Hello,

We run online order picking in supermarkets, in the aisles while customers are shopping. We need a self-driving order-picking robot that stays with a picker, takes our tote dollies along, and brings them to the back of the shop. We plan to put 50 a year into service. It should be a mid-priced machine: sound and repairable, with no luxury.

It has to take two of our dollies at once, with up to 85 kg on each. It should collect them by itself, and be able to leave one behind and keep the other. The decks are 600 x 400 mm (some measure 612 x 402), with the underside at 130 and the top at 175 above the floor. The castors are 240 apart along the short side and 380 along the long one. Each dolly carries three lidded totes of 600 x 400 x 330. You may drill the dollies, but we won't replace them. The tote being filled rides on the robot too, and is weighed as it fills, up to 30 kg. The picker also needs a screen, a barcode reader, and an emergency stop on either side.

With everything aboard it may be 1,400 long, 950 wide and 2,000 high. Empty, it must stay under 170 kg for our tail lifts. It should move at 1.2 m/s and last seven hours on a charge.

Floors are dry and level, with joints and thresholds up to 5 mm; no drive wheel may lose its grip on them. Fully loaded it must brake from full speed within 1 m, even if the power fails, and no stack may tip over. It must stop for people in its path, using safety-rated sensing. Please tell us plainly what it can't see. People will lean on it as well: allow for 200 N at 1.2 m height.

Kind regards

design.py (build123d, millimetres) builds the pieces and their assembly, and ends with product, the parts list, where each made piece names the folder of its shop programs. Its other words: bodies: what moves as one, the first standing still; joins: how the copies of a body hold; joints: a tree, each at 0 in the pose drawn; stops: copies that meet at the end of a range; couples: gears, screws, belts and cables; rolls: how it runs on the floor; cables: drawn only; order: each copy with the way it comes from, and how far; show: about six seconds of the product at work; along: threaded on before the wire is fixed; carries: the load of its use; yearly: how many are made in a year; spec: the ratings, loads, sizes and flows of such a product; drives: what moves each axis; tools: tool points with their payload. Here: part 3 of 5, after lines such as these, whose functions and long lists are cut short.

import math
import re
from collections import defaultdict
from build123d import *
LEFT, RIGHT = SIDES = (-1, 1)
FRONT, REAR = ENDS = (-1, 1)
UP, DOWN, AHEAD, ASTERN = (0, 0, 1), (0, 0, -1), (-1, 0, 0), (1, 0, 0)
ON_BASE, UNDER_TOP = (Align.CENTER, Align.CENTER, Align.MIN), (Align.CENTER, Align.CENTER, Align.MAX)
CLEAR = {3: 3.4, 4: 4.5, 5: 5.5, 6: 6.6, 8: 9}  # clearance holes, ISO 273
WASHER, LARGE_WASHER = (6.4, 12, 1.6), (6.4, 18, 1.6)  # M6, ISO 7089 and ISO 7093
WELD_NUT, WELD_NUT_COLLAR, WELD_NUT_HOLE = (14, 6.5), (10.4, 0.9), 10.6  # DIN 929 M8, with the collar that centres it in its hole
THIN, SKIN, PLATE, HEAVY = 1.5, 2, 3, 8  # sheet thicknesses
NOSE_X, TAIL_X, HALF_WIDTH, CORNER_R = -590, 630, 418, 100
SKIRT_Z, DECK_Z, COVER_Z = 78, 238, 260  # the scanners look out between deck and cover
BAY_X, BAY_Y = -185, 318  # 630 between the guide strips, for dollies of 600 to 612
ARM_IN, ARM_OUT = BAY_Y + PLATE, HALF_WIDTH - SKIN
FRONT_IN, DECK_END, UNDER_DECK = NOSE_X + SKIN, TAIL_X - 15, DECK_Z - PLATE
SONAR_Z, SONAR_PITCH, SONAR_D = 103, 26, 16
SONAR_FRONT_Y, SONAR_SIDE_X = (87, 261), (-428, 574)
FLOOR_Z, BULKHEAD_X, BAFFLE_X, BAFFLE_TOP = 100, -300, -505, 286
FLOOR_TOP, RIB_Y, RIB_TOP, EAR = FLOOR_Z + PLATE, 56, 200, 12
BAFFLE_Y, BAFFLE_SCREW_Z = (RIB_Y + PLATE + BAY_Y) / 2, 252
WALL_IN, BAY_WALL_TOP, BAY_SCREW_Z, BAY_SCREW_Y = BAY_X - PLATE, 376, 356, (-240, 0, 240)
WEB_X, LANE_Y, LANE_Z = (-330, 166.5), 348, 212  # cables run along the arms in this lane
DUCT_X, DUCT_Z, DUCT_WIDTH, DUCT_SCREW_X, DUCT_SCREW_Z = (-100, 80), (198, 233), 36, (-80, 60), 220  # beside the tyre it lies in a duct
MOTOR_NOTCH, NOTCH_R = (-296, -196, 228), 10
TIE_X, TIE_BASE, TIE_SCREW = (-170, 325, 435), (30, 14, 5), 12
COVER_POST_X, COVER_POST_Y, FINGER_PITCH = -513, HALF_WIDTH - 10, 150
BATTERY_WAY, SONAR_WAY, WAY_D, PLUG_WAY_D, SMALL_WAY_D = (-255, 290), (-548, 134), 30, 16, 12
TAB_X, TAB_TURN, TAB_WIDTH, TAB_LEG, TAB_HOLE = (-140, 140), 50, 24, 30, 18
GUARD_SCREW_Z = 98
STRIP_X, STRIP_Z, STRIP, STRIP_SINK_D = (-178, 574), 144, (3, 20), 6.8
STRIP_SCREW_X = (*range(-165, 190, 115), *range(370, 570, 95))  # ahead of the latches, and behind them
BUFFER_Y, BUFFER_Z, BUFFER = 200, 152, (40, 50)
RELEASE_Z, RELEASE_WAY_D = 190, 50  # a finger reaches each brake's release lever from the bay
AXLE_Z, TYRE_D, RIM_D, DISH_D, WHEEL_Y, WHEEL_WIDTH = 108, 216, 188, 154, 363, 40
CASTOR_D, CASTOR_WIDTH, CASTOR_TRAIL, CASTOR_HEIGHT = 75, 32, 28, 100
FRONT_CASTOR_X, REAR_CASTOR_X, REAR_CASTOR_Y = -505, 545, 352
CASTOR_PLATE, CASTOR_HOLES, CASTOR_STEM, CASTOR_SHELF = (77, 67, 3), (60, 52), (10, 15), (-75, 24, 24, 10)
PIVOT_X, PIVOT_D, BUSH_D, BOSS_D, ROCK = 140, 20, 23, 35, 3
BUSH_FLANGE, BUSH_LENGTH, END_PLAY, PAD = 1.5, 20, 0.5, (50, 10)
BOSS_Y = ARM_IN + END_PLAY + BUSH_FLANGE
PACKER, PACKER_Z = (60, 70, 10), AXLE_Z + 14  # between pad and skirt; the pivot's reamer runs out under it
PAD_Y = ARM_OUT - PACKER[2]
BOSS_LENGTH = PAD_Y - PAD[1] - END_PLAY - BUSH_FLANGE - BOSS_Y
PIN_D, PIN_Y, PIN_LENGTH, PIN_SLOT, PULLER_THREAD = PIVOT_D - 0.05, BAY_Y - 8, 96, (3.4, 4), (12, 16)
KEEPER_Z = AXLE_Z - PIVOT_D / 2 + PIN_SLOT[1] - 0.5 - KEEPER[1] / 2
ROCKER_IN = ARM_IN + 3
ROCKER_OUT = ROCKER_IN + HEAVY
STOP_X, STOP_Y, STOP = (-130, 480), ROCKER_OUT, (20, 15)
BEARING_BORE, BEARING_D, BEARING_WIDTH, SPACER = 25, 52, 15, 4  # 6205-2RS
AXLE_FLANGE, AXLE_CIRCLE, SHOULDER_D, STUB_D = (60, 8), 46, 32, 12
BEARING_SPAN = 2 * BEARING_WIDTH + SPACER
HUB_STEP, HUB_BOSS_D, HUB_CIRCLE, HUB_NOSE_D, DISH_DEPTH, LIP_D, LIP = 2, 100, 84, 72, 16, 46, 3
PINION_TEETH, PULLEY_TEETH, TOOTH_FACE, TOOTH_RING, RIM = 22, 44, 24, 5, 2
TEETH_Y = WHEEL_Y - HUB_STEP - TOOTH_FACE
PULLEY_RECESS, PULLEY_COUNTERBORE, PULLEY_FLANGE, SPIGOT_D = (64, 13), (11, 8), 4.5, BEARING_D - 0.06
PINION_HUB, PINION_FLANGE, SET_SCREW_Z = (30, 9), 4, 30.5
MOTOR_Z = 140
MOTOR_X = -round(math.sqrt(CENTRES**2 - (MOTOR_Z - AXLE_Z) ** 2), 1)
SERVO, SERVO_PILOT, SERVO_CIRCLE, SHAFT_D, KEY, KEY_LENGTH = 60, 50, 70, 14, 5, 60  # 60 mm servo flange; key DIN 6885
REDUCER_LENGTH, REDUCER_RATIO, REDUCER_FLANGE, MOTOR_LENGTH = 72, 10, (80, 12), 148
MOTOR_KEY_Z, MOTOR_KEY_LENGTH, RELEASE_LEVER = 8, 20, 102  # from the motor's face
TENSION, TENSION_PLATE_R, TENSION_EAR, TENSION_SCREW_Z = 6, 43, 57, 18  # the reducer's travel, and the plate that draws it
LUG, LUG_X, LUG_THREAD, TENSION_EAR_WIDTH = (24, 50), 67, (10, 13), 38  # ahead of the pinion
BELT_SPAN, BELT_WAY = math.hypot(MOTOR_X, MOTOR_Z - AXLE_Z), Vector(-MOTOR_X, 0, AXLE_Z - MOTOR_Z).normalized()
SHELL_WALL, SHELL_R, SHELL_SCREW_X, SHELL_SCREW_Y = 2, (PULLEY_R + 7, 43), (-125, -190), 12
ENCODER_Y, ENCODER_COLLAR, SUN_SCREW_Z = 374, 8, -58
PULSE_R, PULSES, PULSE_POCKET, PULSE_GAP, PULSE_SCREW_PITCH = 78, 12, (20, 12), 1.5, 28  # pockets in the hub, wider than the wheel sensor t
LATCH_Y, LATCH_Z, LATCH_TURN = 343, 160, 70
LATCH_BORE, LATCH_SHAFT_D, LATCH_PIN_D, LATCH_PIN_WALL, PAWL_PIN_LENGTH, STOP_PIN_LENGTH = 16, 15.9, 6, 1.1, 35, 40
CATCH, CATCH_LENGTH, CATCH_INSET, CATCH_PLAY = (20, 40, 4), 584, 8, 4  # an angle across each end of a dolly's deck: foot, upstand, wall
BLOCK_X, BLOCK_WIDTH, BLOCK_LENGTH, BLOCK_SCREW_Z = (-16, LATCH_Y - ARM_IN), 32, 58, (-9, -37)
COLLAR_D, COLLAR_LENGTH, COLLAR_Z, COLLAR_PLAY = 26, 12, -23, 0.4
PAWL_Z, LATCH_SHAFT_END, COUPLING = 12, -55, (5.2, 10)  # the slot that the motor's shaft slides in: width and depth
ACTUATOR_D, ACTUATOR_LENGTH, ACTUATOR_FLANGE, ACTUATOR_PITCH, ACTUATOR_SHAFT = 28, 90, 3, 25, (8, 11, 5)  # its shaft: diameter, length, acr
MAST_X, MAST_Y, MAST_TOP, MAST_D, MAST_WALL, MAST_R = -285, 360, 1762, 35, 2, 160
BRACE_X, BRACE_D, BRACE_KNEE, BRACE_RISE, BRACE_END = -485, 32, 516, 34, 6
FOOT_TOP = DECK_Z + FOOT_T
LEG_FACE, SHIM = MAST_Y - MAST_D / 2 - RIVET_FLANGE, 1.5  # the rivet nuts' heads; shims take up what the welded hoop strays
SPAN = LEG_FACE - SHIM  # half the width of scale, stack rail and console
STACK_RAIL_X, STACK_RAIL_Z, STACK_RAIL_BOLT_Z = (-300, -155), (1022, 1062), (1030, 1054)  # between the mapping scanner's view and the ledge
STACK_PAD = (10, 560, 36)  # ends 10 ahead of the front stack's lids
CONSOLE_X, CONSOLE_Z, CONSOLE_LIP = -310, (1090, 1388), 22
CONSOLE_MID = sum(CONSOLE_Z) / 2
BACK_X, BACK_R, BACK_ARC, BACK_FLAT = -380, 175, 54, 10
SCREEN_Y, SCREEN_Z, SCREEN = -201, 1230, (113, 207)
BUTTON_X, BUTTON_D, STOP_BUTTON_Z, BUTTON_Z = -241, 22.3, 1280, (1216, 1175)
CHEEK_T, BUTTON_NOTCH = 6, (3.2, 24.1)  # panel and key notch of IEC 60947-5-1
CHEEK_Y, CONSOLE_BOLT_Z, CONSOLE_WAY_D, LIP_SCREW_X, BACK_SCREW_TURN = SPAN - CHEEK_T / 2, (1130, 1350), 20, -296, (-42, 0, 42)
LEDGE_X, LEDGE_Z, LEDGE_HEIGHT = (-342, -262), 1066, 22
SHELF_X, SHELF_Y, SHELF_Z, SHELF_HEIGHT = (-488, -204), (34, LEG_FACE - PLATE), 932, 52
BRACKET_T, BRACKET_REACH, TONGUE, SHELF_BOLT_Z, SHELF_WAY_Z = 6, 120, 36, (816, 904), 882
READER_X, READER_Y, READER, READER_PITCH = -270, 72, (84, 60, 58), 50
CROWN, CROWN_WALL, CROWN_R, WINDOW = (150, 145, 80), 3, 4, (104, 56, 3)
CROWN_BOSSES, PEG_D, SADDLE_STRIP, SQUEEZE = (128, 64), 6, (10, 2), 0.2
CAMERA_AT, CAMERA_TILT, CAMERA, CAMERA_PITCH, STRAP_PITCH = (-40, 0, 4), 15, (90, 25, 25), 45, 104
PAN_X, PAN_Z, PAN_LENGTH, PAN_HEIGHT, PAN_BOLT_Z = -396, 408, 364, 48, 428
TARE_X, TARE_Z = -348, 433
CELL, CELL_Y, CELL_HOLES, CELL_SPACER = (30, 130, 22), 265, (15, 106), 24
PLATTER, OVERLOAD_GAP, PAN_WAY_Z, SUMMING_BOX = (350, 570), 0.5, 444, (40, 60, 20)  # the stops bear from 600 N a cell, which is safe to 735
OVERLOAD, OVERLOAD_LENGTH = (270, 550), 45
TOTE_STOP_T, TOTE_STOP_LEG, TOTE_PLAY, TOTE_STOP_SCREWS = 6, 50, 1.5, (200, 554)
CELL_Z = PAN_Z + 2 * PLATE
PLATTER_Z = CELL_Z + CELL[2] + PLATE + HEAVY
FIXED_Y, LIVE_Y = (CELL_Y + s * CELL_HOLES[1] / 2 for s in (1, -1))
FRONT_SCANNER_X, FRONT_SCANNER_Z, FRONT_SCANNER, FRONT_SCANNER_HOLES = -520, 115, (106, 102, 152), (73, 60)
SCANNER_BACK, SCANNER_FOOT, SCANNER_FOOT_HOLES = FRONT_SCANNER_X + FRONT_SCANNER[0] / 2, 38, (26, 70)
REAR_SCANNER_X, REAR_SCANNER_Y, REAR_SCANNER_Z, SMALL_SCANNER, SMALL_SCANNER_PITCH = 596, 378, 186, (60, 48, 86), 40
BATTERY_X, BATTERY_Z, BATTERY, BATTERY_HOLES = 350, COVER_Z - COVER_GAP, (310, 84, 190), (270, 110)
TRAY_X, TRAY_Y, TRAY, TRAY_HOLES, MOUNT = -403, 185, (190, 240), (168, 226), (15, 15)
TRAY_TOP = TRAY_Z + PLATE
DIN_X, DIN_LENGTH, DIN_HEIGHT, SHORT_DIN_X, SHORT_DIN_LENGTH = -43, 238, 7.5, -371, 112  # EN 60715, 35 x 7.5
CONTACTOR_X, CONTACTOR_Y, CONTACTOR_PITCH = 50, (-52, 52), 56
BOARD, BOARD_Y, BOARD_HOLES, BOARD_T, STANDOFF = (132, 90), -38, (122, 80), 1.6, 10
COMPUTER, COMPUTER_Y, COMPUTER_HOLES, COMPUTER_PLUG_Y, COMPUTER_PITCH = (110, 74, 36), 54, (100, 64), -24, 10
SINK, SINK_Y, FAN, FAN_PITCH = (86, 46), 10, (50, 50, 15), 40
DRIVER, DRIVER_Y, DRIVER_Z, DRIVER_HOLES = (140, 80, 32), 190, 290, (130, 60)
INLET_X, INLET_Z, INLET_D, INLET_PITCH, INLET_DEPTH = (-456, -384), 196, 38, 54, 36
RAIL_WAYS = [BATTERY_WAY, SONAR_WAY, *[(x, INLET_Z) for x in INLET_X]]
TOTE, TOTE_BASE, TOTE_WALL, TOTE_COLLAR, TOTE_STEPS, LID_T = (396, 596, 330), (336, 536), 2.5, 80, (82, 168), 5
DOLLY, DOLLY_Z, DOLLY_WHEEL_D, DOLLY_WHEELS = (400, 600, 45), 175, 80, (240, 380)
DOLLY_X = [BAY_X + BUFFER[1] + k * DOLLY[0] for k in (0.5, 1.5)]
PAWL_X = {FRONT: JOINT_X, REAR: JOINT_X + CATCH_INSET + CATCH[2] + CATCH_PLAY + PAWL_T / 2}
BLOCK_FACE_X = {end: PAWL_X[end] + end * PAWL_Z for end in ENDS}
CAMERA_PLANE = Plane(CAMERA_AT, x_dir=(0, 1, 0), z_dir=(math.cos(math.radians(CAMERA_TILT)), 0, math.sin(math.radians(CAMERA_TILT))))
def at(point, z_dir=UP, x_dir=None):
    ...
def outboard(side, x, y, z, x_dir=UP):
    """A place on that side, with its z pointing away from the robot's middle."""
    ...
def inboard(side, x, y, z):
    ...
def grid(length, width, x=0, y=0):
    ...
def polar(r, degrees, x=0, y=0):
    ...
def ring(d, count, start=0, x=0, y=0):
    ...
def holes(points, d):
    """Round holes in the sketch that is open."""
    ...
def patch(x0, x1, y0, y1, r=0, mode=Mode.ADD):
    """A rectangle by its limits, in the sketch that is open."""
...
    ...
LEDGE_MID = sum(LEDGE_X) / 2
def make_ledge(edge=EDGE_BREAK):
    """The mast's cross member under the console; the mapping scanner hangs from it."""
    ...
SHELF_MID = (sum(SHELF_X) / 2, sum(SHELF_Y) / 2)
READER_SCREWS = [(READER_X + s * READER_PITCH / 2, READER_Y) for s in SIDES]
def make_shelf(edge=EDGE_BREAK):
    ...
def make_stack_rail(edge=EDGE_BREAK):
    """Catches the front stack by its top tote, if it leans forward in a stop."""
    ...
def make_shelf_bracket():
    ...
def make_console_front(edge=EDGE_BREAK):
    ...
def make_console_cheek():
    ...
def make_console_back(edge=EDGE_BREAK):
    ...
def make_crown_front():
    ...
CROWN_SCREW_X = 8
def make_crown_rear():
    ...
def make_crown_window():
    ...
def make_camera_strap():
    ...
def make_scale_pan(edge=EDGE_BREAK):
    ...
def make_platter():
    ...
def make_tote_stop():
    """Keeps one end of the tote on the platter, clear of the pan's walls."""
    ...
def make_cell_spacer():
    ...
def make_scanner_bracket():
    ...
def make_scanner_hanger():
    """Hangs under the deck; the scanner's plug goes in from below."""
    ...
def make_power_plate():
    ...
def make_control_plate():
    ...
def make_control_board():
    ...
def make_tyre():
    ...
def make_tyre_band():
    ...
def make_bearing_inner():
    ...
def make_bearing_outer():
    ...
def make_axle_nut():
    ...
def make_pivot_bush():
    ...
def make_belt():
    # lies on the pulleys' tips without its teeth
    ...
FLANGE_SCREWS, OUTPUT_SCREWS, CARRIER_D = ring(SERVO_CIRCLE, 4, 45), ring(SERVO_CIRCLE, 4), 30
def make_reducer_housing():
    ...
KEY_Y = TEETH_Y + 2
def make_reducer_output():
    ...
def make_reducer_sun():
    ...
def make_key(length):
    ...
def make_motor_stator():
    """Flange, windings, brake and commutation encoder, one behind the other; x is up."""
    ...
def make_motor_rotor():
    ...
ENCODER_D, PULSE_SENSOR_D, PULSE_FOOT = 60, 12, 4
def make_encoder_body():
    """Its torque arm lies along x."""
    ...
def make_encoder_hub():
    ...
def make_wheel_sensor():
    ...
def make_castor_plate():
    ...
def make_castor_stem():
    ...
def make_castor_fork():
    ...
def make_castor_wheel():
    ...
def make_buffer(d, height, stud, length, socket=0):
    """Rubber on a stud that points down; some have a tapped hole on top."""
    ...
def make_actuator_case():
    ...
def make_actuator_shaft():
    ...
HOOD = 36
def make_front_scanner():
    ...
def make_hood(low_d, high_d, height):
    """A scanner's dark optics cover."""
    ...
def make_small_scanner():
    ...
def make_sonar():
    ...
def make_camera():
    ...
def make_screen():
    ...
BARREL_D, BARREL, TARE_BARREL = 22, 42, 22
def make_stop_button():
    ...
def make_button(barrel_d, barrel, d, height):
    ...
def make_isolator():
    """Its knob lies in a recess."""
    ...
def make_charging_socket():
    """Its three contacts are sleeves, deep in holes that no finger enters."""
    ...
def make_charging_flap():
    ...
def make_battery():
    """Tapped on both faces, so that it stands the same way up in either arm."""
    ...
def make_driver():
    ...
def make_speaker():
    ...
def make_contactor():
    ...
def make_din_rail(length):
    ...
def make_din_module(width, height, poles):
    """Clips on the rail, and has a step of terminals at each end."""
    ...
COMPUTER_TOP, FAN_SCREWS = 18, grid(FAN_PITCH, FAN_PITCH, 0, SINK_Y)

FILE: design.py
def make_computer():
    length, width, height = COMPUTER
    with BuildPart() as part:
        with BuildSketch():
            RectangleRounded(length, width, 3)
            holes(grid(*COMPUTER_HOLES), 3.2)
        extrude(amount=BOARD_T)
        with Locations((0, COMPUTER_PLUG_Y, 0)):  # sockets
            Box(length - 18, 16, COMPUTER_TOP, align=ON_BASE)
        with Locations((0, SINK_Y, 0)):  # heat sink, with posts for the fan
            Box(*SINK, 12, align=ON_BASE)
            with GridLocations(7, 0, 13, 1):
                Box(2, SINK[1], height, align=ON_BASE)
            with GridLocations(FAN_PITCH, FAN_PITCH, 2, 2):
                Box(6, 6, height, align=ON_BASE)
        bores([(x, y, height) for x, y in FAN_SCREWS], 3, 8)
    return part.part


def make_fan():
    # frame, hub and guard; the blades aren't drawn
    with BuildPart() as part:
        with BuildSketch():
            RectangleRounded(*FAN[:2], 4)
            holes([(0, 0)], FAN[0] - 3)
            holes(grid(FAN_PITCH, FAN_PITCH), CLEAR[3])
        extrude(amount=FAN[2])
        with BuildSketch(Plane.XY.offset(FAN[2])):
            Circle(18)
            Circle(16.5, mode=Mode.SUBTRACT)
            Rectangle(FAN[0] - 1, 2)
            Rectangle(2, FAN[0] - 1)
        extrude(amount=-1.5)
        with Locations((0, 0, FAN[2])):
            Cylinder(11, FAN[2] - 2, align=UNDER_TOP)
    return part.part


ANTENNA_X = 45


def make_antenna():
    with BuildPart() as part:
        Box(30, 70, 1.5, align=UNDER_TOP)
    return part.part


def make_reader():
    with BuildPart() as part:
        Box(*READER, align=UNDER_TOP)
        fillet(part.edges().filter_by(Axis.Z), 4)
        bores([(s * READER_PITCH / 2, 0, 0) for s in SIDES], 4, 9)
    return part.part


def make_load_cell():
    middle = CELL[2] / 2
    with BuildPart() as part:
        Box(*CELL, align=ON_BASE)
        with BuildSketch(Plane.YZ):
            with Locations((-14, middle), (14, middle)):
                Circle(8.5)
            patch(-14, 14, middle - 4, middle + 4)
        extrude(amount=CELL[0], both=True, mode=Mode.SUBTRACT)
        bores([(x, y, CELL[2]) for x, y in grid(*CELL_HOLES)], 6, CELL[2])
    return part.part


def make_summing_box():
    with BuildPart() as part:
        Box(*SUMMING_BOX, align=ON_BASE)
        fillet(part.edges().filter_by(Axis.Z), 4)
    return part.part


SENSOR = (46, 12)  # length, and how far it stands into the bay


def make_dolly_sensor():
    with BuildPart() as part:
        Cylinder(6, SENSOR[0], align=UNDER_TOP)
    return part.part


# ---------------------------------------------------------------- bought: the load

def tote_body(wall):
    """The tote's stepped, tapering sides, or the room inside them."""
    length, width = TOTE_BASE
    levels = [4 + wall if wall else 0, *(z + wall / 2 for z in TOTE_STEPS), TOTE[2]]
    with BuildPart() as part:
        for k, (low, high) in enumerate(zip(levels, levels[1:])):
            for z in (low, high):
                more = 24 * z / TOTE[2] + 6 * k - 2 * wall
                with BuildSketch(Plane.XY.offset(z)):
                    RectangleRounded(length + more, width + more, 14 + more / 2)
            loft(ruled=True)
    return part.part


def make_tote():
    length, width, height = TOTE
    collar = height - TOTE_COLLAR
    with BuildPart() as part:
        with BuildSketch(Plane.XY.offset(collar)):
            RectangleRounded(length, width, 12)
        extrude(amount=TOTE_COLLAR)
        for s in SIDES:
            with BuildSketch(Plane.XZ.offset(s * width / 2)):  # room for the hand, and pockets between ribs
                Polygon((-88, collar), (88, collar), (62, collar + 48), (-62, collar + 48), align=None)
            extrude(amount=-s * 16, mode=Mode.SUBTRACT)
            with BuildSketch(Plane.XZ.offset(s * width / 2)):
                for e in SIDES:
                    Polygon(*[(e * x, collar + z) for x, z in ((93, 4), (133, 4), (111, 46), (70, 46))][::e], align=None)
                    Polygon(*[(e * x, collar + z) for x, z in ((138, 4), (182, 4), (182, 46), (116, 46))][::e], align=None)
                    for x in (88, 158):
                        patch(e * x - 16, e * x + 16, height - 18, height - 10)
            extrude(amount=-s * 7, mode=Mode.SUBTRACT)
            with BuildSketch(Plane.YZ.offset(s * length / 2)):
                with Locations((0, collar + TOTE_COLLAR / 2)):
                    with GridLocations(70, 38, 8, 2):
                        Rectangle(64, 32)
            extrude(amount=-s * 7, mode=Mode.SUBTRACT)
        add(tote_body(0))
        add(tote_body(TOTE_WALL), mode=Mode.SUBTRACT)
        Box(TOTE_BASE[0] - 40, TOTE_BASE[1] - 40, 4, align=ON_BASE, mode=Mode.SUBTRACT)
        with BuildSketch(Plane.XZ):  # hand holes
            with Locations((0, collar + 29)):
                RectangleRounded(112, 30, 12)
        extrude(amount=width, both=True, mode=Mode.SUBTRACT)
        for s in SIDES:
            with BuildSketch(Plane.XZ.offset(s * width / 4)):  # label clips
                for x in (22, 136):
                    patch(s * x - 5, s * x + 5, 38, 52)
                    patch(s * x - 1.5, s * x + 1.5, 16, 38)
                patch(s * 22, s * 136, 16, 18)
            extrude(amount=s * width / 4, mode=Mode.SUBTRACT)
            with BuildSketch(Plane.YZ.offset(s * length / 4)):  # slits in the long sides
                with Locations((0, collar - 42)):
                    with GridLocations(70, 0, 4, 1):
                        Rectangle(6, 72)
            extrude(amount=s * length / 4, mode=Mode.SUBTRACT)
    return part.part


def make_tote_lid():
    with BuildPart() as part:
        with BuildSketch():
            RectangleRounded(*TOTE[:2], 12)
        extrude(amount=LID_T)
    return part.part


def make_dolly():
    (length, width, depth), axle = DOLLY, DOLLY_WHEEL_D / 2
    with BuildPart() as part:
        with BuildSketch(Plane.XY.offset(DOLLY_Z)):
            RectangleRounded(length, width, 25)
        extrude(amount=-depth)
        for x, y in grid(*DOLLY_WHEELS):
            with Locations(at((x, y, axle), (0, 1, 0))):
                Cylinder(axle, 30)
                Cylinder(8, 46)
            with BuildSketch(Plane.XZ.offset(-y)):
                Polygon((x - 12, axle - 8), (x + 12, axle - 8), (x + 32 + x / 6, DOLLY_Z - depth), (x - 32 + x / 6, DOLLY_Z - depth), align=None)
            extrude(amount=19, both=True)
        bores(CATCH_SCREWS, CLEAR[6], depth)  # drilled through the catches
    return part.part


# ---------------------------------------------------------------- bought: fasteners

def socket(z, across, depth):
    with Locations((0, 0, z)):
        add(Solid.extrude(Face(Wire.make_polygon(ring(across / math.cos(math.pi / 6), 6))), (0, 0, -depth)), mode=Mode.SUBTRACT)


def shank(d, length):
    return [(0, -length), (0.39 * d, -length), (d / 2, 0.11 * d - length)]


def make_cap_screw(d, length):
    r = {4: 7, 5: 8.5, 6: 10}[d] / 2
    with BuildPart() as part:
        revolve(section([*shank(d, length), (d / 2, 0), (r, 0), (r, 0.9 * d), (r - 0.1 * d, d), (0, d)]), Axis.Z)
        socket(d, d - 1, 0.55 * d)
    return part.part


def make_button_screw(d, length):
    r, high = {3: 5.7, 4: 7.6, 5: 9.5, 6: 10.5, 8: 14}[d] / 2, 0.55 * d
    with BuildPart() as part:
        with BuildSketch(Plane.XZ):
            with BuildLine():
                Polyline((0.42 * d, high), (0, high), *shank(d, length), (d / 2, 0), (r, 0), (r, 0.15 * high))
                RadiusArc((r, 0.15 * high), (0.42 * d, high), -1.1 * d)
            make_face()
        revolve(axis=Axis.Z)
        socket(high, {3: 2, 4: 2.5, 5: 3, 6: 4, 8: 5}[d], 0.6 * high)
    return part.part


def make_countersunk_screw(d, length):
    with BuildPart() as part:
        revolve(section([*shank(d, length), (d / 2, -0.62 * d), (1.12 * d, 0), (0, 0)]), Axis.Z)
        socket(0, 0.6 * d, 0.4 * d)
    return part.part


def make_set_screw(d, length):
    with BuildPart() as part:
        revolve(section([*shank(d, length), (d / 2, 0), (0, 0)]), Axis.Z)
        socket(0, d / 2, d / 2)
    return part.part


def make_nut(d, across, height):
    with BuildPart() as part:
        with BuildSketch():
            RegularPolygon(across / 2, 6, major_radius=False)
        extrude(amount=height)
        Hole(d / 2)
    return part.part


def make_weld_nut():
    (across, height), (collar_d, collar) = WELD_NUT, WELD_NUT_COLLAR
    with BuildPart() as part:
        add(make_nut(8, across, height - collar))
        add(make_ring(8, collar_d, -collar, 0))
    return part.part


def make_ring(bore, d, z0, z1, lip_d=0, lip=0):
    """Inserts, standoffs, sleeves, strips, ring nuts, and nuts that are set in a hole."""
    with BuildPart() as part:
        with Locations((0, 0, z0)):
            Cylinder(d / 2, z1 - z0, align=ON_BASE)
        if lip:
            with Locations((0, 0, z1)):
                Cylinder(lip_d / 2, lip, align=ON_BASE)
        Hole(bore / 2)
    return part.part


def make_grommet():
    half, hole, bore, d, lip = PLATE / 2, WAY_D, WAY_D - 6, WAY_D + 3, 2
    with BuildPart() as part:
        revolve(section([(bore / 2, -half - lip), (d / 2, -half - lip), (d / 2, -half), (hole / 2, -half), (hole / 2, half), (d / 2, half), (d / 2, half + lip), (bore / 2, half + lip)]), Axis.Z)
    return part.part


def make_sleeve(hole, length, rim=1.5):
    """A rubber cable sleeve with a rim, 0.4 over its hole."""
    return make_ring(hole - 2, hole + 0.4, -length, 0, hole + 3, rim)


TRIM_LENGTH = MOTOR_NOTCH[1] - MOTOR_NOTCH[0] - 2 * NOTCH_R


def make_edge_trim():
    with BuildPart() as part:
        with BuildSketch(Plane.YZ):
            patch(-PLATE, PLATE, -1.5, 6, 1)
            patch(-PLATE / 2, PLATE / 2, 0, 7, mode=Mode.SUBTRACT)
        extrude(amount=TRIM_LENGTH / 2, both=True)
    return part.part


def make_stack_pad():
    with BuildPart() as part:
        Box(*STACK_PAD)
    return part.part


def make_tie_mount():
    """Screwed under the deck, with its tie round the lane."""
    drop = UNDER_DECK - LANE_Z
    with BuildPart() as part:
        with Locations((TIE_SCREW / 2, 0, 0)):
            Box(*TIE_BASE, align=UNDER_TOP)
        bores([(TIE_SCREW, 0, 0)], CLEAR[4], TIE_BASE[2])
        with BuildSketch(Plane.YZ):
            patch(-2, 2, -drop, 0)
            with Locations((0, -drop)):
                Circle(11.7)
                Circle(10.5, mode=Mode.SUBTRACT)
        extrude(amount=1.8, both=True)
    return part.part


def make_pin(d, length):
    with BuildPart() as part:
        Cylinder(d / 2, length, align=ON_BASE)
        chamfer(part.edges().sort_by(Axis.Z)[-1], d / 10)
    return part.part


def make_cross_pin(d, length):
    """A coiled spring pin ISO 8750, squeezed to its hole's size."""
    with BuildPart() as part:
        Cylinder(d / 2, length, align=ON_BASE)
        chamfer(part.edges().filter_by(GeomType.CIRCLE), d / 10)
        Hole(d / 2 - LATCH_PIN_WALL)  # its turns of strip as one wall
    return part.part


def make_shim():
    """Its slot opens along -x."""
    with BuildPart() as part:
        with BuildSketch():
            Circle(7)
            holes([(0, 0)], CLEAR[6])
            patch(-7, 0, -CLEAR[6] / 2, CLEAR[6] / 2, mode=Mode.SUBTRACT)
        extrude(amount=SHIM)
    return part.part


def make_blanking_plug():
    half, r, lip = PLATE / 2, RELEASE_WAY_D / 2, 2
    with BuildPart() as part:
        revolve(section([(r - 3, half), (r - 3, -half - lip), (r + 1.5, -half - lip), (r + 1.5, -half), (r, -half), (r, half), (r + 3, half), (r + 3, half + lip), (0, half + lip), (0, half)]), Axis.Z)
    return part.part


# ---------------------------------------------------------------- where the fasteners go; every thread gets medium thread locker

placed, place_of = defaultdict(list), {}


def fasten(piece, places):
    """Adds copies of a fastener, each with its z pointing the way it comes from, and gives their names."""
    names = []
    for place in places:
        placed[piece].append(place)
        names.append(f"{piece}-{len(placed[piece])}")
        place_of[names[-1]] = place
    return names


def each(piece, places):
    """The same on both sides; places is a function of the side."""
    return {side: fasten(piece, places(side)) for side in SIDES}


def both(pair):
    return pair[LEFT] + pair[RIGHT]


def from_bay(side, points, y=BAY_Y):
    return [inboard(side, x, y, z) for x, z in points]


def flipped(side):
    """Turns a piece that is drawn for the right side over onto the left."""
    return Rot(180 if side == LEFT else 0, 0, 0)


def turned(side):
    """The same, but about the upright."""
    return Rot(0, 0, 180 if side == LEFT else 0)


TAB = {s: tab_places(s) for s in SIDES}
CROWN_AT = Pos(MAST_X, 0, MAST_TOP)
CAMERA_PLACE = CROWN_AT * Location(CAMERA_PLANE)
POWER_AT, CONTROL_AT = Pos(TRAY_X, TRAY_Y, TRAY_TOP), Pos(TRAY_X, -TRAY_Y, TRAY_TOP)
SHORT_DIN_AT = Pos(SHORT_DIN_X, 0, FLOOR_TOP) * Rot(0, 0, 90)
LEDGE_SCANNER_AT = at((LIP_SCREW_X, 0, LEDGE_Z), DOWN, ASTERN)
CARD_Z = STANDOFF - PLATE
FAN_AT = CONTROL_AT * Pos(0, COMPUTER_Y + SINK_Y, CARD_Z + COMPUTER[2])
TENSION_AT = {s: outboard(s, MOTOR_X, ROCKER_OUT, MOTOR_Z, AHEAD) for s in SIDES}
CASTORS = [(FRONT_CASTOR_X, 0), *[(REAR_CASTOR_X, s * REAR_CASTOR_Y) for s in SIDES]]
SONARS = [at((FRONT_IN, s * y, SONAR_Z), AHEAD, (0, 1, 0)) for s in SIDES for y in SONAR_FRONT_Y] + [outboard(s, x, ARM_OUT, SONAR_Z, ASTERN) for s in SIDES for x in SONAR_SIDE_X]
STACK_Z = [DOLLY_Z + k * (TOTE[2] + LID_T) for k in range(3)]
MODULES = {"Pre-charge relay": (-99, 18, 62, 2), "Breaker": (-72, 36, 76, 2), "Distribution block": (-27, 54, 62, 6), "Converter 24 V": (27, 54, 108, 4), "Converter 12 V": (72, 36, 70, 4),
           "Charge diode": (99, 18, 62, 2)}  # y on the rail, width, height, poles
SAFETY = (90, 122, 10)

def place_latch(side, end):
    """Places a latch's pieces, shut, and gives their names. The front latch lies ahead of its pawl, the rear one behind."""
    origin, way = (BLOCK_FACE_X[end], side * LATCH_Y, LATCH_Z), (-end, 0, 0)
    inward, up = polar(1, PAWL_PIN_TURN)
    block, shaft = at(origin, way, (0, -side, 0)), at(origin, way, (0, -side * inward, up))
    places = {"Latch block": block, "Latch shaft": shaft, "Latch collar": shaft * Pos(0, 0, COLLAR_Z - COLLAR_LENGTH / 2),
              "Pawl": at((PAWL_X[end], side * LATCH_Y, LATCH_Z), (-side, 0, 0), (0, -side, 0)),
              "Stop pin": shaft * at((0, side * end * STOP_PIN_LENGTH / 2, COLLAR_Z), (0, -side * end, 0)), "Latch pin": shaft * at((-PAWL_PIN_LENGTH / 2, 0, PAWL_Z), ASTERN),
              "Actuator case": block * Pos(0, 0, -BLOCK_LENGTH), "Actuator shaft": shaft * Pos(0, 0, -BLOCK_LENGTH)}
    return {**{piece: fasten(piece, [place])[0] for piece, place in places.items()},
            "flange screws": fasten("Button screw M3x8", [block * at((x, y, -BLOCK_LENGTH - ACTUATOR_FLANGE), DOWN) for x, y in ACTUATOR_SCREWS]),
            "block screws": fasten("Button screw M5x12", from_bay(side, BLOCK_SCREWS[end]))}


latches = {(side, end): place_latch(side, end) for side in SIDES for end in ENDS}
weld_nuts = each("Weld nut M8", lambda s: [at((x, s * y, UNDER_DECK), DOWN) for x, y in FOOT_BOLTS])
foot_screws = each("Button screw M8x16", lambda s: [at((x, s * y, FOOT_TOP)) for x, y in FOOT_BOLTS])
rocker_stops = each("Rocker stop", lambda s: [at((x, s * STOP_Y, UNDER_DECK), DOWN) for x in STOP_X])
guide_screws = each("Button screw M5x10", lambda s: [outboard(s, x, HALF_WIDTH, z) for x, z in GUIDE_SCREWS])
stop_nuts = each("Clinch nut M6", lambda s: [at((x, s * STOP_Y, DECK_Z)) for x in STOP_X])
keeper_studs = each("Stud M5x12", lambda s: from_bay(s, KEEPER_STUDS, ARM_IN))
keeper_nuts = each("Nut M5", lambda s: from_bay(s, KEEPER_STUDS, BAY_Y - PLATE))
strip_screws = each("Countersunk screw M3x6", lambda s: from_bay(s, [(x, STRIP_Z) for x in STRIP_SCREW_X], BAY_Y - STRIP[0]))
hanger_screws = each("Button screw M5x8", lambda s: [at((x, s * y, DECK_Z)) for x, y in HANGER_SCREWS])
hanger_nuts = each("Clinch nut M5", lambda s: [at((x, s * y, UNDER_DECK - PLATE), DOWN) for x, y in HANGER_SCREWS])
rear_scanner_screws = each("Button screw M3x8", lambda s: [at((REAR_SCANNER_X, s * REAR_SCANNER_Y + e * SMALL_SCANNER_PITCH / 2, REAR_SCANNER_Z - PLATE), DOWN) for e in SIDES])
duct_screws = each("Button screw M5x8", lambda s: from_bay(s, DUCT_SCREWS))
duct_nuts = each("Clinch nut M5", lambda s: [outboard(s, x, ARM_IN + SKIN, z) for x, z in DUCT_SCREWS])
battery_screws = each("Button screw M6x12", lambda s: from_bay(s, BATTERY_SCREWS))
tab_nuts = each("Clinch nut M5", lambda s: [tab * at((0, SKIN, -TAB_HOLE), (0, 1, 0)) for tab in TAB[s]])
tab_screws = each("Button screw M5x8", lambda s: from_bay(s, TAB_SCREWS))
bushes = each("Pivot bush", lambda s: [inboard(s, PIVOT_X, BOSS_Y, AXLE_Z), outboard(s, PIVOT_X, BOSS_Y + BOSS_LENGTH, AXLE_Z)])
axle_screws = each("Cap screw M6x16", lambda s: [outboard(s, x, ROCKER_OUT + AXLE_FLANGE[1], z) for x, z in AXLE_SCREWS])
pulley_screws = each("Cap screw M6x30", lambda s: [outboard(s, 0, TEETH_Y - RIM, AXLE_Z) * at((x, y, PULLEY_COUNTERBORE[1]), DOWN) for x, y in ring(HUB_CIRCLE, 6)])
reducer_screws = each("Cap screw M5x25", lambda s: from_bay(s, REDUCER_SCREWS, ROCKER_IN - REDUCER_FLANGE[1]))
tension_nuts = each("Clinch nut M5", lambda s: [TENSION_AT[s] * at((TENSION_EAR - PLATE, 0, TENSION_SCREW_Z), AHEAD), *[outboard(s, x, ROCKER_OUT + PLATE, z) for x, z in REDUCER_SCREWS]])
tension_screws = each("Cap screw M5x25", lambda s: [TENSION_AT[s] * at((LUG_X + HEAVY / 2, 0, TENSION_SCREW_Z), ASTERN)])
pulse_screws = each("Button screw M4x10", lambda s: [outboard(s, x, ROCKER_OUT + PULSE_FOOT, z) for x, z in PULSE_SCREWS])
motor_screws = each("Cap screw M4x16", lambda s: [inboard(s, x, MOTOR_FACE_Y - 8, z) for x, z in MOTOR_SCREWS])
pinion_screws = each("Set screw M4x8", lambda s: [at((MOTOR_X, s * (TEETH_Y + SET_SCREW_Z), MOTOR_Z - PINION_HUB[0] / 2), DOWN)])
sun_screws = each("Set screw M4x8", lambda s: [at((MOTOR_X, s * (ROCKER_IN + SUN_SCREW_Z), MOTOR_Z - CARRIER_D / 2), DOWN)])
collar_screws = each("Set screw M4x5", lambda s: [at((MOTOR_X, s * (ENCODER_Y + ENCODER_COLLAR / 2), MOTOR_Z - SHAFT_D / 2 - 5), DOWN)])
rail_grommets = each("Grommet", lambda s: [inboard(s, x, BAY_Y + PLATE / 2, z) for x, z in RAIL_WAYS[:3 + s]])
web_grommets = each("Grommet", lambda s: [at((x, s * LANE_Y, LANE_Z), AHEAD) for x in WEB_X])
shell_screws = each("Button screw M4x8", lambda s: [outboard(s, x, ROCKER_OUT + SHELL_WALL, z) for x, z in SHELL_SCREWS])
encoder_screws = each("Button screw M4x8", lambda s: [outboard(s, MOTOR_X - LUG_X, ROCKER_OUT + LUG[1] + 1, MOTOR_Z)])
tie_mounts = each("Tie mount", lambda s: [at((x, s * y, UNDER_DECK), UP, ASTERN) for x, y in TIES])
tie_screws = each("Button screw M4x8", lambda s: [at((x + TIE_SCREW, s * y, UNDER_DECK - TIE_BASE[2]), DOWN) for x, y in TIES])
floor_nuts = [name for d, points in ((4, FLOOR_SCREWS), (5, SCANNER_FOOT_SCREWS)) for name in fasten(f"Clinch nut M{d}", [at((x, y, FLOOR_Z), DOWN) for x, y in points])]
tray_mounts = each("Tray mount", lambda s: [at((x, y, FLOOR_TOP)) for x, y in TRAY_MOUNTS[s]])
tray_screws = each("Button screw M4x8", lambda s: [at((x, y, TRAY_TOP)) for x, y in TRAY_MOUNTS[s]])
front_castor_screws = fasten("Button screw M6x12", [at((x, y, CASTOR_HEIGHT - CASTOR_PLATE[2]), DOWN) for x, y in grid(*CASTOR_HOLES, FRONT_CASTOR_X)])
front_castor_nuts = fasten("Clinch nut M6", [at((x, y, FLOOR_TOP)) for x, y in grid(*CASTOR_HOLES, FRONT_CASTOR_X)])
scanner_screws = fasten("Button screw M5x10", [at((SCANNER_BACK + PLATE, y, z), ASTERN) for y, z in SCANNER_SCREWS])
scanner_grommet = fasten("Grommet", [at((SCANNER_BACK + PLATE / 2, 0, LANE_Z), ASTERN)])
[lip_sleeve] = fasten("Sleeve 12", [at((LIP_SCREW_X, 0, CONSOLE_Z[0] + SKIN))])
pan_sleeve, crown_sleeve = fasten("Sleeve 16", [inboard(LEFT, MAST_X, SPAN - PLATE, PAN_WAY_Z), at((MAST_X - MAST_D / 2, 0, MAST_TOP), AHEAD)])
shelf_sleeve, *cheek_sleeves = fasten("Sleeve 20", [inboard(RIGHT, MAST_X, LEG_FACE - BRACKET_T, SHELF_WAY_Z), *[inboard(s, MAST_X, SPAN - CHEEK_T, CONSOLE_MID) for s in SIDES]])
scanner_foot_screws = fasten("Button screw M5x8", [at((x, y, FLOOR_TOP + PLATE)) for x, y in SCANNER_FOOT_SCREWS])
guard_nuts = fasten("Clinch nut M5", [at((WALL_IN - SKIN, y, GUARD_SCREW_Z), AHEAD) for y in BAY_SCREW_Y])
guard_screws = fasten("Button screw M5x8", [at((BAY_X, y, GUARD_SCREW_Z), ASTERN) for y in BAY_SCREW_Y])
baffle_nuts = each("Clinch nut M5", lambda s: [at((BAFFLE_X + PLATE, s * BAFFLE_Y, BAFFLE_SCREW_Z), ASTERN)])
nose_nuts = fasten("Clinch nut M5", [at((WALL_IN - SKIN, y, BAY_SCREW_Z), AHEAD) for y in BAY_SCREW_Y])
nose_screws = fasten("Button screw M5x8", [at((BAFFLE_X - SKIN, s * BAFFLE_Y, BAFFLE_SCREW_Z), AHEAD) for s in SIDES] + [at((BAY_X, y, BAY_SCREW_Z), ASTERN) for y in BAY_SCREW_Y])
buffer_nuts = fasten("Weld nut M8", [at((WALL_IN, s * BUFFER_Y, BUFFER_Z), AHEAD) for s in SIDES])
bay_buffers = fasten("Bay buffer", [at((BAY_X, s * BUFFER_Y, BUFFER_Z), ASTERN) for s in SIDES])
blanking_plugs = fasten("Blanking plug", [at((BAY_X - PLATE / 2, y, z), ASTERN) for y, z in RELEASE_WAYS])
sensor_nuts = fasten("Thin nut M12", [at((BAY_X, 0, BUFFER_Z), ASTERN), at((WALL_IN, 0, BUFFER_Z), AHEAD)])
wall_nuts = fasten("Clinch nut M4", [at((BAY_X, y, z), ASTERN) for y, z in DRIVER_SCREWS + SPEAKER_SCREWS])
wall_screws = fasten("Button screw M4x10", [at((WALL_IN - 5, y, z), AHEAD) for y, z in DRIVER_SCREWS + SPEAKER_SCREWS])
inlet_nuts = fasten("Clinch nut M4", [inboard(RIGHT, x, ARM_OUT, z) for x, z in INLET_SCREWS])
inlet_screws = fasten("Button screw M4x8", [outboard(RIGHT, x, HALF_WIDTH + 4, z) for x, z in INLET_SCREWS])
power_nuts = fasten("Clinch nut M4", [POWER_AT * at((x, y, -PLATE), DOWN) for x, y in DIN_SCREWS + CONTACTOR_SCREWS])
din_screws = fasten("Button screw M4x8", [POWER_AT * Pos(x, y, 1) for x, y in DIN_SCREWS])
short_din_screws = fasten("Button screw M4x8", [at((x, y, FLOOR_TOP + 1)) for x, y in SHORT_DIN_SCREWS])
contactor_screws = fasten("Button screw M4x10", [POWER_AT * Pos(x, y, 4) for x, y in CONTACTOR_SCREWS])
standoffs = fasten("Standoff M3x10", [CONTROL_AT * Pos(x, y, -PLATE) for x, y in CARD_POSTS])
card_screws = fasten("Button screw M3x6", [CONTROL_AT * Pos(x, y, CARD_Z + BOARD_T) for x, y in CARD_POSTS])
fan_screws = fasten("Button screw M3x20", [FAN_AT * Pos(x, y, FAN[2]) for x, y in grid(FAN_PITCH, FAN_PITCH)])
hoop_rivets = fasten("Rivet nut M6", [inboard(s, MAST_X, MAST_Y - MAST_D / 2, z) for s, z in RIVETS])
brace_rivets = fasten("Spacer rivet nut M6", [inboard(s, BRACE_X, MAST_Y - BRACE_D / 2, PAN_BOLT_Z) for s in SIDES])
foot_sleeves = fasten("Sleeve 28", [at((MAST_X, s * MAST_Y, DECK_Z), DOWN) for s in SIDES])
pan_screws = fasten("Button screw M6x16", [inboard(s, x, SPAN - PLATE, PAN_BOLT_Z) for s in SIDES for x in (BRACE_X, MAST_X)])
pan_shims = fasten("Shim", [inboard(s, x, LEG_FACE, PAN_BOLT_Z) for s in SIDES for x in (BRACE_X, MAST_X)])
cell_washers, cell_screws = (fasten(piece, [at((PAN_X + x, y, z), DOWN) for x, y in CELL_SCREWS[FIXED_Y]]) for piece, z in (("Washer M6", PAN_Z), ("Cap screw M6x20", PAN_Z - WASHER[2])))
low_spacers, high_spacers = (fasten("Cell spacer", [at((PAN_X, s * y, z), UP, ASTERN) for s in SIDES]) for y, z in ((FIXED_Y, CELL_Z - PLATE), (LIVE_Y, CELL_Z + CELL[2])))
platter_screws = fasten("Countersunk screw M6x20", [at((PAN_X + x, y, PLATTER_Z)) for x, y in CELL_SCREWS[LIVE_Y]])
tote_stop_screws = fasten("Button screw M4x12", [at((x, y, PLATTER_Z + TOTE_STOP_T)) for x, y in grid(*TOTE_STOP_SCREWS, PAN_X)])
overload_screws = fasten("Set screw M6x45", [at((x, y, PLATTER_Z - HEAVY - OVERLOAD_GAP - OVERLOAD_LENGTH), DOWN) for x, y in grid(*OVERLOAD, PAN_X)])
overload_nuts = fasten("Nut M6", [at((x, y, z), way) for z, way in ((PAN_Z, DOWN), (PAN_Z + PLATE, UP)) for x, y in grid(*OVERLOAD, PAN_X)])
tare_nut = fasten("Ring nut M16", [inboard(LEFT, TARE_X, SPAN - PLATE, TARE_Z)])
shelf_screws = fasten("Button screw M6x20", [inboard(RIGHT, MAST_X, LEG_FACE - BRACKET_T, z) for z in SHELF_BOLT_Z])
reader_screws = fasten("Button screw M4x8", [at((x, y, SHELF_Z + PLATE)) for x, y in READER_SCREWS])
ledge_screws = fasten("Button screw M3x6", [at((LIP_SCREW_X, s * SMALL_SCANNER_PITCH / 2, LEDGE_Z + THIN)) for s in SIDES])
studs = fasten("Stud M3x10", [at((CONSOLE_X, y, z), ASTERN) for y, z in STUDS])
screen_nuts = fasten("Nut M3", [at((CONSOLE_X + SKIN + 2, y, z), ASTERN) for y, z in STUDS])
lip_screws = fasten("Button screw M3x8", [at((LIP_SCREW_X, s * CHEEK_Y, z), way) for z, way in zip(CONSOLE_Z, (DOWN, UP)) for s in SIDES])
back_screws = fasten("Button screw M3x8", [Pos(0, s * CHEEK_Y, 0) * place for place in back_screw_places(BACK_R) for s in SIDES])
console_screws = fasten("Button screw M6x20", [inboard(s, MAST_X, SPAN - CHEEK_T, z) for s in SIDES for z in CONSOLE_BOLT_Z])
console_shims = fasten("Shim", [at((MAST_X, s * LEG_FACE, z), (0, -s, 0), AHEAD) for s in SIDES for z in CONSOLE_BOLT_Z])
stack_rail_screws = fasten("Button screw M6x20", [inboard(s, MAST_X, SPAN - HEAVY, z) for s in SIDES for z in STACK_RAIL_BOLT_Z])
stack_rail_shims = fasten("Shim", [at((MAST_X, s * LEG_FACE, z), (0, -s, 0), AHEAD) for s in SIDES for z in STACK_RAIL_BOLT_Z])
stop_buttons = fasten("Stop button", [outboard(s, BUTTON_X, SPAN, STOP_BUTTON_Z) for s in SIDES])
push_buttons = fasten("Push button", [outboard(s, BUTTON_X, SPAN, z) for s in SIDES for z in BUTTON_Z])
button_nuts = fasten("Ring nut M22", [inboard(s, BUTTON_X, SPAN - CHEEK_T, z) for s in SIDES for z in (STOP_BUTTON_Z, *BUTTON_Z)])
crown_inserts = fasten("Insert M4", [CROWN_AT * at((0, y, z), ASTERN) for y, z in grid(*CROWN_BOSSES)])
crown_screws = fasten("Cap screw M4x16", [CROWN_AT * at((CROWN_SCREW_X, y, z), ASTERN) for y, z in grid(*CROWN_BOSSES)])
strap_inserts = fasten("Insert M3", [CAMERA_PLACE * Pos(s * STRAP_PITCH / 2, 0, 0) for s in SIDES])
strap_screws = fasten("Button screw M3x6", [CAMERA_PLACE * Pos(s * STRAP_PITCH / 2, 0, SKIN) for s in SIDES])
camera_screws = fasten("Button screw M3x6", [CAMERA_PLACE * Pos(s * CAMERA_PITCH / 2, 0, SKIN) for s in SIDES])
sonars = fasten("Sonar", SONARS)
catches = [fasten("Dolly catch", [Pos(x, 0, 0) * catch for catch in CATCH_AT]) for x in DOLLY_X]
catch_screws, catch_washers, catch_nuts = ([fasten(piece, [Pos(x, 0, 0) * screw * at((0, 0, z), way) for screw in CATCH_SCREWS]) for x in DOLLY_X] for piece, z, way in
                                           (("Cap screw M6x60", CATCH[2], UP), ("Large washer M6", -DOLLY[2], DOWN), ("Nut M6", -DOLLY[2] - LARGE_WASHER[2], DOWN)))


def copies(piece, places):
    return [place * piece for place in places]


def pair(piece, place):
    return [place(side) * piece for side in SIDES]


if __name__ == "__main__":
    small_scanner, small_hood = make_small_scanner(), make_hood(50, 58, SMALL_SCANNER[2] - SMALL_SCANNER[1])
    on_axle = lambda y: lambda s: outboard(s, 0, y, AXLE_Z)
    on_belt = lambda y: lambda s: outboard(s, 0, y, AXLE_Z, BELT_WAY)
    on_motor = lambda y, x_dir=UP: lambda s: outboard(s, MOTOR_X, y, MOTOR_Z, x_dir)
    bearings = [outboard(s, 0, WHEEL_Y + k * (BEARING_WIDTH + SPACER), AXLE_Z) for s in SIDES for k in (0, 1)]
    module = lambda name: POWER_AT * Pos(DIN_X, MODULES[name][0], 0) * make_din_module(*MODULES[name][1:])
    assembly = Compound(children=[
        make_floor(),  # Floor-1
        *pair(make_floor_rib(), lambda s: Pos(0, s * (RIB_Y + PLATE / 2), 0)),  # Floor rib
        *pair(make_nose_deck(), lambda s: Pos(0, s * BAFFLE_Y, 0)),  # Nose deck
        *pair(make_rail(), lambda s: Pos(0, s * (BAY_Y + PLATE / 2), 0)),  # Rail
        Pos(BAY_X, 0, 0) * make_bay_wall(),  # Bay wall-1
        *pair(make_front_web(), lambda s: Pos(WEB_X[0], 0, 0) * turned(s)),  # Front web
        *pair(make_arm_web(), lambda s: Pos(WEB_X[1], 0, 0) * turned(s)),  # Arm web
        *pair(make_cover_post(), lambda s: Pos(COVER_POST_X + PLATE / 2, 0, 0) * turned(s)),  # Cover post
        *pair(make_arm_deck(), lambda s: Pos(0, 0, DECK_Z - PLATE / 2) * flipped(s)),  # Arm deck
        *pair(make_battery_shelf(), lambda s: Pos(BATTERY_X, s * ARM_IN, BATTERY_Z) * turned(s)),  # Battery shelf
        make_skirt(),  # Skirt-1
        *pair(make_pivot_pad(), lambda s: inboard(s, PIVOT_X, PAD_Y, AXLE_Z)),  # Pivot pad
        *pair(make_pivot_packer(), lambda s: inboard(s, PIVOT_X + PAD[0] / 2 - PACKER[0] / 2, ARM_OUT, PACKER_Z)),  # Pivot packer
        make_cover_band_left(),  # Cover band left-1
        make_cover_band_right(),  # Cover band right-1
        make_cover_cheek_left(),  # Cover cheek left-1
        make_cover_cheek_right(),  # Cover cheek right-1
        *copies(make_cover_tab(), both(TAB)),  # Cover tab
        make_nose_cover(),  # Nose cover-1
        *pair(make_nose_tab(), lambda s: Pos(0, s * BAFFLE_Y, 0)),  # Nose tab
        make_motor_guard(),  # Motor guard-1
        *pair(make_guide_strip(), lambda s: Pos(0, s * (BAY_Y - STRIP[0] / 2), STRIP_Z) * flipped(s)),  # Guide strip
        *pair(make_cable_duct(), lambda s: Pos(sum(DUCT_X) / 2, s * ARM_IN, 0) * turned(s)),  # Cable duct
        *pair(make_rocker_plate(), lambda s: Pos(0, s * (ROCKER_IN + HEAVY / 2), 0)),  # Rocker plate
        *pair(make_pivot_boss(), lambda s: outboard(s, PIVOT_X, BOSS_Y, AXLE_Z)),  # Pivot boss
        *pair(make_castor_shelf(), lambda s: Pos(REAR_CASTOR_X, s * REAR_CASTOR_Y, CASTOR_HEIGHT + CASTOR_SHELF[3] / 2) * flipped(s)),  # Castor shelf
        *pair(make_tension_lug(), lambda s: TENSION_AT[s] * Pos(LUG_X, 0, 0)),  # Tension lug
        *pair(make_tension_plate(), TENSION_AT.get),  # Tension plate
        *copies(make_pivot_bush(), placed["Pivot bush"]),  # Pivot bush
        *pair(make_pivot_pin(), lambda s: outboard(s, PIVOT_X, PIN_Y, AXLE_Z)),  # Pivot pin
        *pair(make_pin_keeper(), lambda s: at((PIVOT_X, s * BAY_Y, KEEPER_Z), (0, -s, 0), ASTERN)),  # Pin keeper
        *copies(make_buffer(*STOP, 6, 10), placed["Rocker stop"]),  # Rocker stop
        *pair(make_axle_guide(), on_axle(ARM_OUT - HEAVY)),  # Axle guide
        *pair(make_wheel_axle(), on_axle(ROCKER_OUT)),  # Wheel axle
        *copies(make_bearing_inner(), bearings),  # Bearing inner ring
        *copies(make_bearing_outer(), bearings),  # Bearing outer ring
        *pair(make_inner_spacer(), on_axle(WHEEL_Y + BEARING_WIDTH)),  # Inner spacer
        *pair(make_outer_spacer(), on_axle(WHEEL_Y + BEARING_WIDTH)),  # Outer spacer
        *pair(make_axle_nut(), on_axle(WHEEL_Y + BEARING_SPAN)),  # Axle nut
        *pair(make_wheel_hub(), on_axle(WHEEL_Y - HUB_STEP)),  # Wheel hub
        *pair(make_tyre(), on_axle(WHEEL_Y)),  # Tyre
        *pair(make_tyre_band(), on_axle(WHEEL_Y)),  # Tyre band
        *pair(make_wheel_sensor(), lambda s: outboard(s, PULSE_R, ROCKER_OUT, AXLE_Z)),  # Wheel sensor
        *pair(make_wheel_pulley(), on_axle(TEETH_Y - RIM)),  # Wheel pulley
        *pair(make_belt(), on_belt(TEETH_Y + TOOTH_FACE / 2)),  # Belt
        *pair(make_belt_shell_a(), on_belt(ROCKER_OUT)),  # Belt shell A
        *pair(make_belt_shell_b(), on_belt(ROCKER_OUT)),  # Belt shell B
        *pair(make_pinion(), on_motor(TEETH_Y)),  # Pinion
        *pair(make_key(KEY_LENGTH), on_motor(KEY_Y)),  # Key
        *pair(make_key(MOTOR_KEY_LENGTH), on_motor(MOTOR_FACE_Y + MOTOR_KEY_Z)),  # Motor key
        *pair(make_reducer_housing(), on_motor(ROCKER_IN)),  # Reducer housing
        *pair(make_reducer_output(), on_motor(ROCKER_IN)),  # Reducer output
        *pair(make_reducer_sun(), on_motor(ROCKER_IN)),  # Reducer sun
        *pair(make_motor_stator(), on_motor(MOTOR_FACE_Y)),  # Motor stator
        *pair(make_motor_rotor(), on_motor(MOTOR_FACE_Y)),  # Motor rotor
        *pair(make_encoder_body(), on_motor(ENCODER_Y, AHEAD)),  # Encoder body
        *pair(make_encoder_hub(), on_motor(ENCODER_Y)),  # Encoder hub
        Pos(*CASTORS[0], CASTOR_HEIGHT) * make_castor_plate(),  # Castor plate-1
        *copies(make_castor_stem(), [Pos(x, y, CASTOR_HEIGHT) for x, y in CASTORS[1:]]),  # Castor stem
        *copies(make_castor_fork(), [Pos(x, y, CASTOR_HEIGHT) for x, y in CASTORS]),  # Castor fork
        *copies(make_castor_wheel(), [at((x + CASTOR_TRAIL, y, CASTOR_D / 2), (0, 1, 0)) for x, y in CASTORS]),  # Castor wheel
        *copies(make_latch_block(), placed["Latch block"]),  # Latch block
        *copies(make_latch_shaft(), placed["Latch shaft"]),  # Latch shaft
        *copies(make_latch_collar(), placed["Latch collar"]),  # Latch collar
        *copies(make_pawl(), placed["Pawl"]),  # Pawl
        *copies(make_cross_pin(LATCH_PIN_D, PAWL_PIN_LENGTH), placed["Latch pin"]),  # Latch pin
        *copies(make_cross_pin(LATCH_PIN_D, STOP_PIN_LENGTH), placed["Stop pin"]),  # Stop pin
        *copies(make_actuator_case(), placed["Actuator case"]),  # Actuator case
        *copies(make_actuator_shaft(), placed["Actuator shaft"]),  # Actuator shaft
        *copies(make_buffer(*BUFFER, 8, 23), placed["Bay buffer"]),  # Bay buffer
        make_hoop(),  # Hoop-1
        Pos(0, -MAST_Y, 0) * make_brace_left(),  # Brace left-1
        Pos(0, MAST_Y, 0) * make_brace_right(),  # Brace right-1
        *pair(make_mast_foot(), lambda s: Pos(0, s * MAST_Y, DECK_Z)),  # Mast foot
        Pos(LEDGE_MID, 0, LEDGE_Z) * make_ledge(),  # Ledge-1

        Pos(*SHELF_MID, SHELF_Z) * make_shelf(),  # Shelf-1
        make_shelf_bracket(),  # Shelf bracket-1
        make_stack_rail(),  # Stack rail-1
        Pos(STACK_RAIL_X[1] + STACK_PAD[0] / 2, 0, sum(STACK_RAIL_Z) / 2) * make_stack_pad(),  # Stack pad-1
        Pos(READER_X, READER_Y, SHELF_Z) * make_reader(),  # Barcode reader-1
        make_console_front(),  # Console front-1
        *pair(make_console_cheek(), lambda s: Pos(0, s * CHEEK_Y, 0)),  # Console cheek
        make_console_back(),  # Console back-1
        Pos(CONSOLE_X + SKIN, SCREEN_Y, SCREEN_Z) * make_screen(),  # Screen-1
        *copies(make_stop_button(), placed["Stop button"]),  # Stop button
        *copies(make_button(BARREL_D, BARREL, 29, 9), placed["Push button"]),  # Push button
        *pair(make_ring(MAST_D, MAST_D + 2 * SADDLE_STRIP[1], -SADDLE_STRIP[0], 0), lambda s: outboard(s, MAST_X, CROWN[1] / 2 - 1, MAST_TOP)),  # Saddle strip
        CROWN_AT * make_crown_front(),  # Crown front-1
        CROWN_AT * make_crown_rear(),  # Crown rear-1
        CROWN_AT * at((WINDOW[2] - CROWN[0] / 2, 0, 0), AHEAD, (0, 1, 0)) * make_crown_window(),  # Crown window-1
        CAMERA_PLACE * make_camera_strap(),  # Camera strap-1
        CAMERA_PLACE * make_camera(),  # Camera-1
        CROWN_AT * Pos(ANTENNA_X, 0, CROWN[2] / 2 - CROWN_WALL) * make_antenna(),  # Antenna-1
        Pos(PAN_X, 0, PAN_Z) * make_scale_pan(),  # Scale pan-1
        *pair(make_load_cell(), lambda s: Pos(PAN_X, s * CELL_Y, CELL_Z)),  # Load cell
        *copies(make_cell_spacer(), placed["Cell spacer"]),  # Cell spacer
        Pos(PAN_X, 0, PAN_Z + PLATE) * make_summing_box(),  # Summing box-1
        Pos(PAN_X, 0, PLATTER_Z) * make_platter(),  # Platter-1
        *pair(make_tote_stop(), lambda s: Pos(PAN_X, 0, PLATTER_Z) * turned(s)),  # Tote stop
        outboard(LEFT, TARE_X, SPAN, TARE_Z) * make_button(16, TARE_BARREL, 22, 3),  # Tare button-1
        make_scanner_bracket(),  # Scanner bracket-1
        Pos(FRONT_SCANNER_X, 0, FRONT_SCANNER_Z) * make_front_scanner(),  # Front scanner-1
        Pos(FRONT_SCANNER_X, 0, FRONT_SCANNER_Z + FRONT_SCANNER[2] - HOOD) * make_hood(78, 94, HOOD),  # Front scanner hood-1
        *pair(make_scanner_hanger(), lambda s: Pos(0, s * REAR_SCANNER_Y, 0)),  # Scanner hanger
        *pair(small_scanner, lambda s: Pos(REAR_SCANNER_X, s * REAR_SCANNER_Y, REAR_SCANNER_Z)),  # Rear scanner
        *pair(small_hood, lambda s: Pos(REAR_SCANNER_X, s * REAR_SCANNER_Y, REAR_SCANNER_Z + SMALL_SCANNER[1])),  # Rear scanner hood
        LEDGE_SCANNER_AT * small_scanner,  # Mapping scanner-1
        LEDGE_SCANNER_AT * Pos(0, 0, SMALL_SCANNER[1]) * small_hood,  # Mapping scanner hood-1
        *copies(make_sonar(), placed["Sonar"]),  # Sonar
        at((BAY_X + SENSOR[1], 0, BUFFER_Z), ASTERN) * make_dolly_sensor(),  # Dolly sensor-1
        *pair(make_battery(), lambda s: Pos(BATTERY_X, s * (ARM_IN + BATTERY[1] / 2), BATTERY_Z + BATTERY[2] / 2)),  # Battery
        outboard(RIGHT, INLET_X[0], HALF_WIDTH, INLET_Z) * make_charging_socket(),  # Charging socket-1
        outboard(RIGHT, INLET_X[0], HALF_WIDTH + 4, INLET_Z, AHEAD) * make_charging_flap(),  # Charging flap-1
        outboard(RIGHT, INLET_X[1], HALF_WIDTH, INLET_Z) * make_isolator(),  # Isolator-1
        *pair(make_driver(), lambda s: at((WALL_IN, s * DRIVER_Y, DRIVER_Z), AHEAD, (0, 1, 0))),  # Servo driver
        at((WALL_IN, 0, DRIVER_Z), AHEAD, (0, 1, 0)) * make_speaker(),  # Speaker-1
        *copies(make_buffer(*MOUNT, 4, 10, 6), placed["Tray mount"]),  # Tray mount
        POWER_AT * Pos(0, 0, -PLATE) * make_power_plate(),  # Power plate-1
        POWER_AT * Pos(DIN_X, 0, 0) * make_din_rail(DIN_LENGTH),  # Long DIN rail-1
        module("Pre-charge relay"),  # Pre-charge relay-1
        module("Breaker"),  # Breaker-1
        module("Distribution block"),  # Distribution block-1
        module("Converter 24 V"),  # Converter 24 V-1
        module("Converter 12 V"),  # Converter 12 V-1
        module("Charge diode"),  # Charge diode-1
        *copies(make_contactor(), [POWER_AT * Pos(CONTACTOR_X, y, 0) for y in CONTACTOR_Y]),  # Contactor
        SHORT_DIN_AT * make_din_rail(SHORT_DIN_LENGTH),  # Short DIN rail-1
        SHORT_DIN_AT * make_din_module(*SAFETY),  # Safety controller-1
        CONTROL_AT * Pos(0, 0, -PLATE) * make_control_plate(),  # Control plate-1
        CONTROL_AT * Pos(0, BOARD_Y, CARD_Z) * make_control_board(),  # Control board-1
        CONTROL_AT * Pos(0, COMPUTER_Y, CARD_Z) * make_computer(),  # Computer-1
        FAN_AT * make_fan(),  # Fan-1
        *copies(make_dolly(), [Pos(x, 0, 0) for x in DOLLY_X]),  # Dolly
        *copies(make_dolly_catch(), placed["Dolly catch"]),  # Dolly catch
        *copies(make_tote(), [Pos(x, 0, z) for x in DOLLY_X for z in STACK_Z] + [Pos(PAN_X, 0, PLATTER_Z + k * TOTE_COLLAR) for k in (0, 1)]),  # Tote
        *copies(make_tote_lid(), [Pos(x, 0, z + TOTE[2]) for x in DOLLY_X for z in STACK_Z]),  # Tote lid
        *copies(make_button_screw(3, 6), placed["Button screw M3x6"]),  # Button screw M3x6
        *copies(make_button_screw(3, 8), placed["Button screw M3x8"]),  # Button screw M3x8
        *copies(make_button_screw(3, 20), placed["Button screw M3x20"]),  # Button screw M3x20
        *copies(make_button_screw(4, 8), placed["Button screw M4x8"]),  # Button screw M4x8
        *copies(make_button_screw(4, 10), placed["Button screw M4x10"]),  # Button screw M4x10
        *copies(make_button_screw(4, 12), placed["Button screw M4x12"]),  # Button screw M4x12
        *copies(make_button_screw(5, 8), placed["Button screw M5x8"]),  # Button screw M5x8
        *copies(make_button_screw(5, 10), placed["Button screw M5x10"]),  # Button screw M5x10
        *copies(make_button_screw(5, 12), placed["Button screw M5x12"]),  # Button screw M5x12
        *copies(make_button_screw(6, 12), placed["Button screw M6x12"]),  # Button screw M6x12
        *copies(make_button_screw(6, 16), placed["Button screw M6x16"]),  # Button screw M6x16
        *copies(make_button_screw(6, 20), placed["Button screw M6x20"]),  # Button screw M6x20
        *copies(make_button_screw(8, 16), placed["Button screw M8x16"]),  # Button screw M8x16
        *copies(make_cap_screw(4, 16), placed["Cap screw M4x16"]),  # Cap screw M4x16
        *copies(make_cap_screw(5, 25), placed["Cap screw M5x25"]),  # Cap screw M5x25
        *copies(make_cap_screw(6, 16), placed["Cap screw M6x16"]),  # Cap screw M6x16
        *copies(make_cap_screw(6, 20), placed["Cap screw M6x20"]),  # Cap screw M6x20
        *copies(make_cap_screw(6, 30), placed["Cap screw M6x30"]),  # Cap screw M6x30
        *copies(make_cap_screw(6, 60), placed["Cap screw M6x60"]),  # Cap screw M6x60
        *copies(make_countersunk_screw(3, 6), placed["Countersunk screw M3x6"]),  # Countersunk screw M3x6
        *copies(make_countersunk_screw(6, 20), placed["Countersunk screw M6x20"]),  # Countersunk screw M6x20
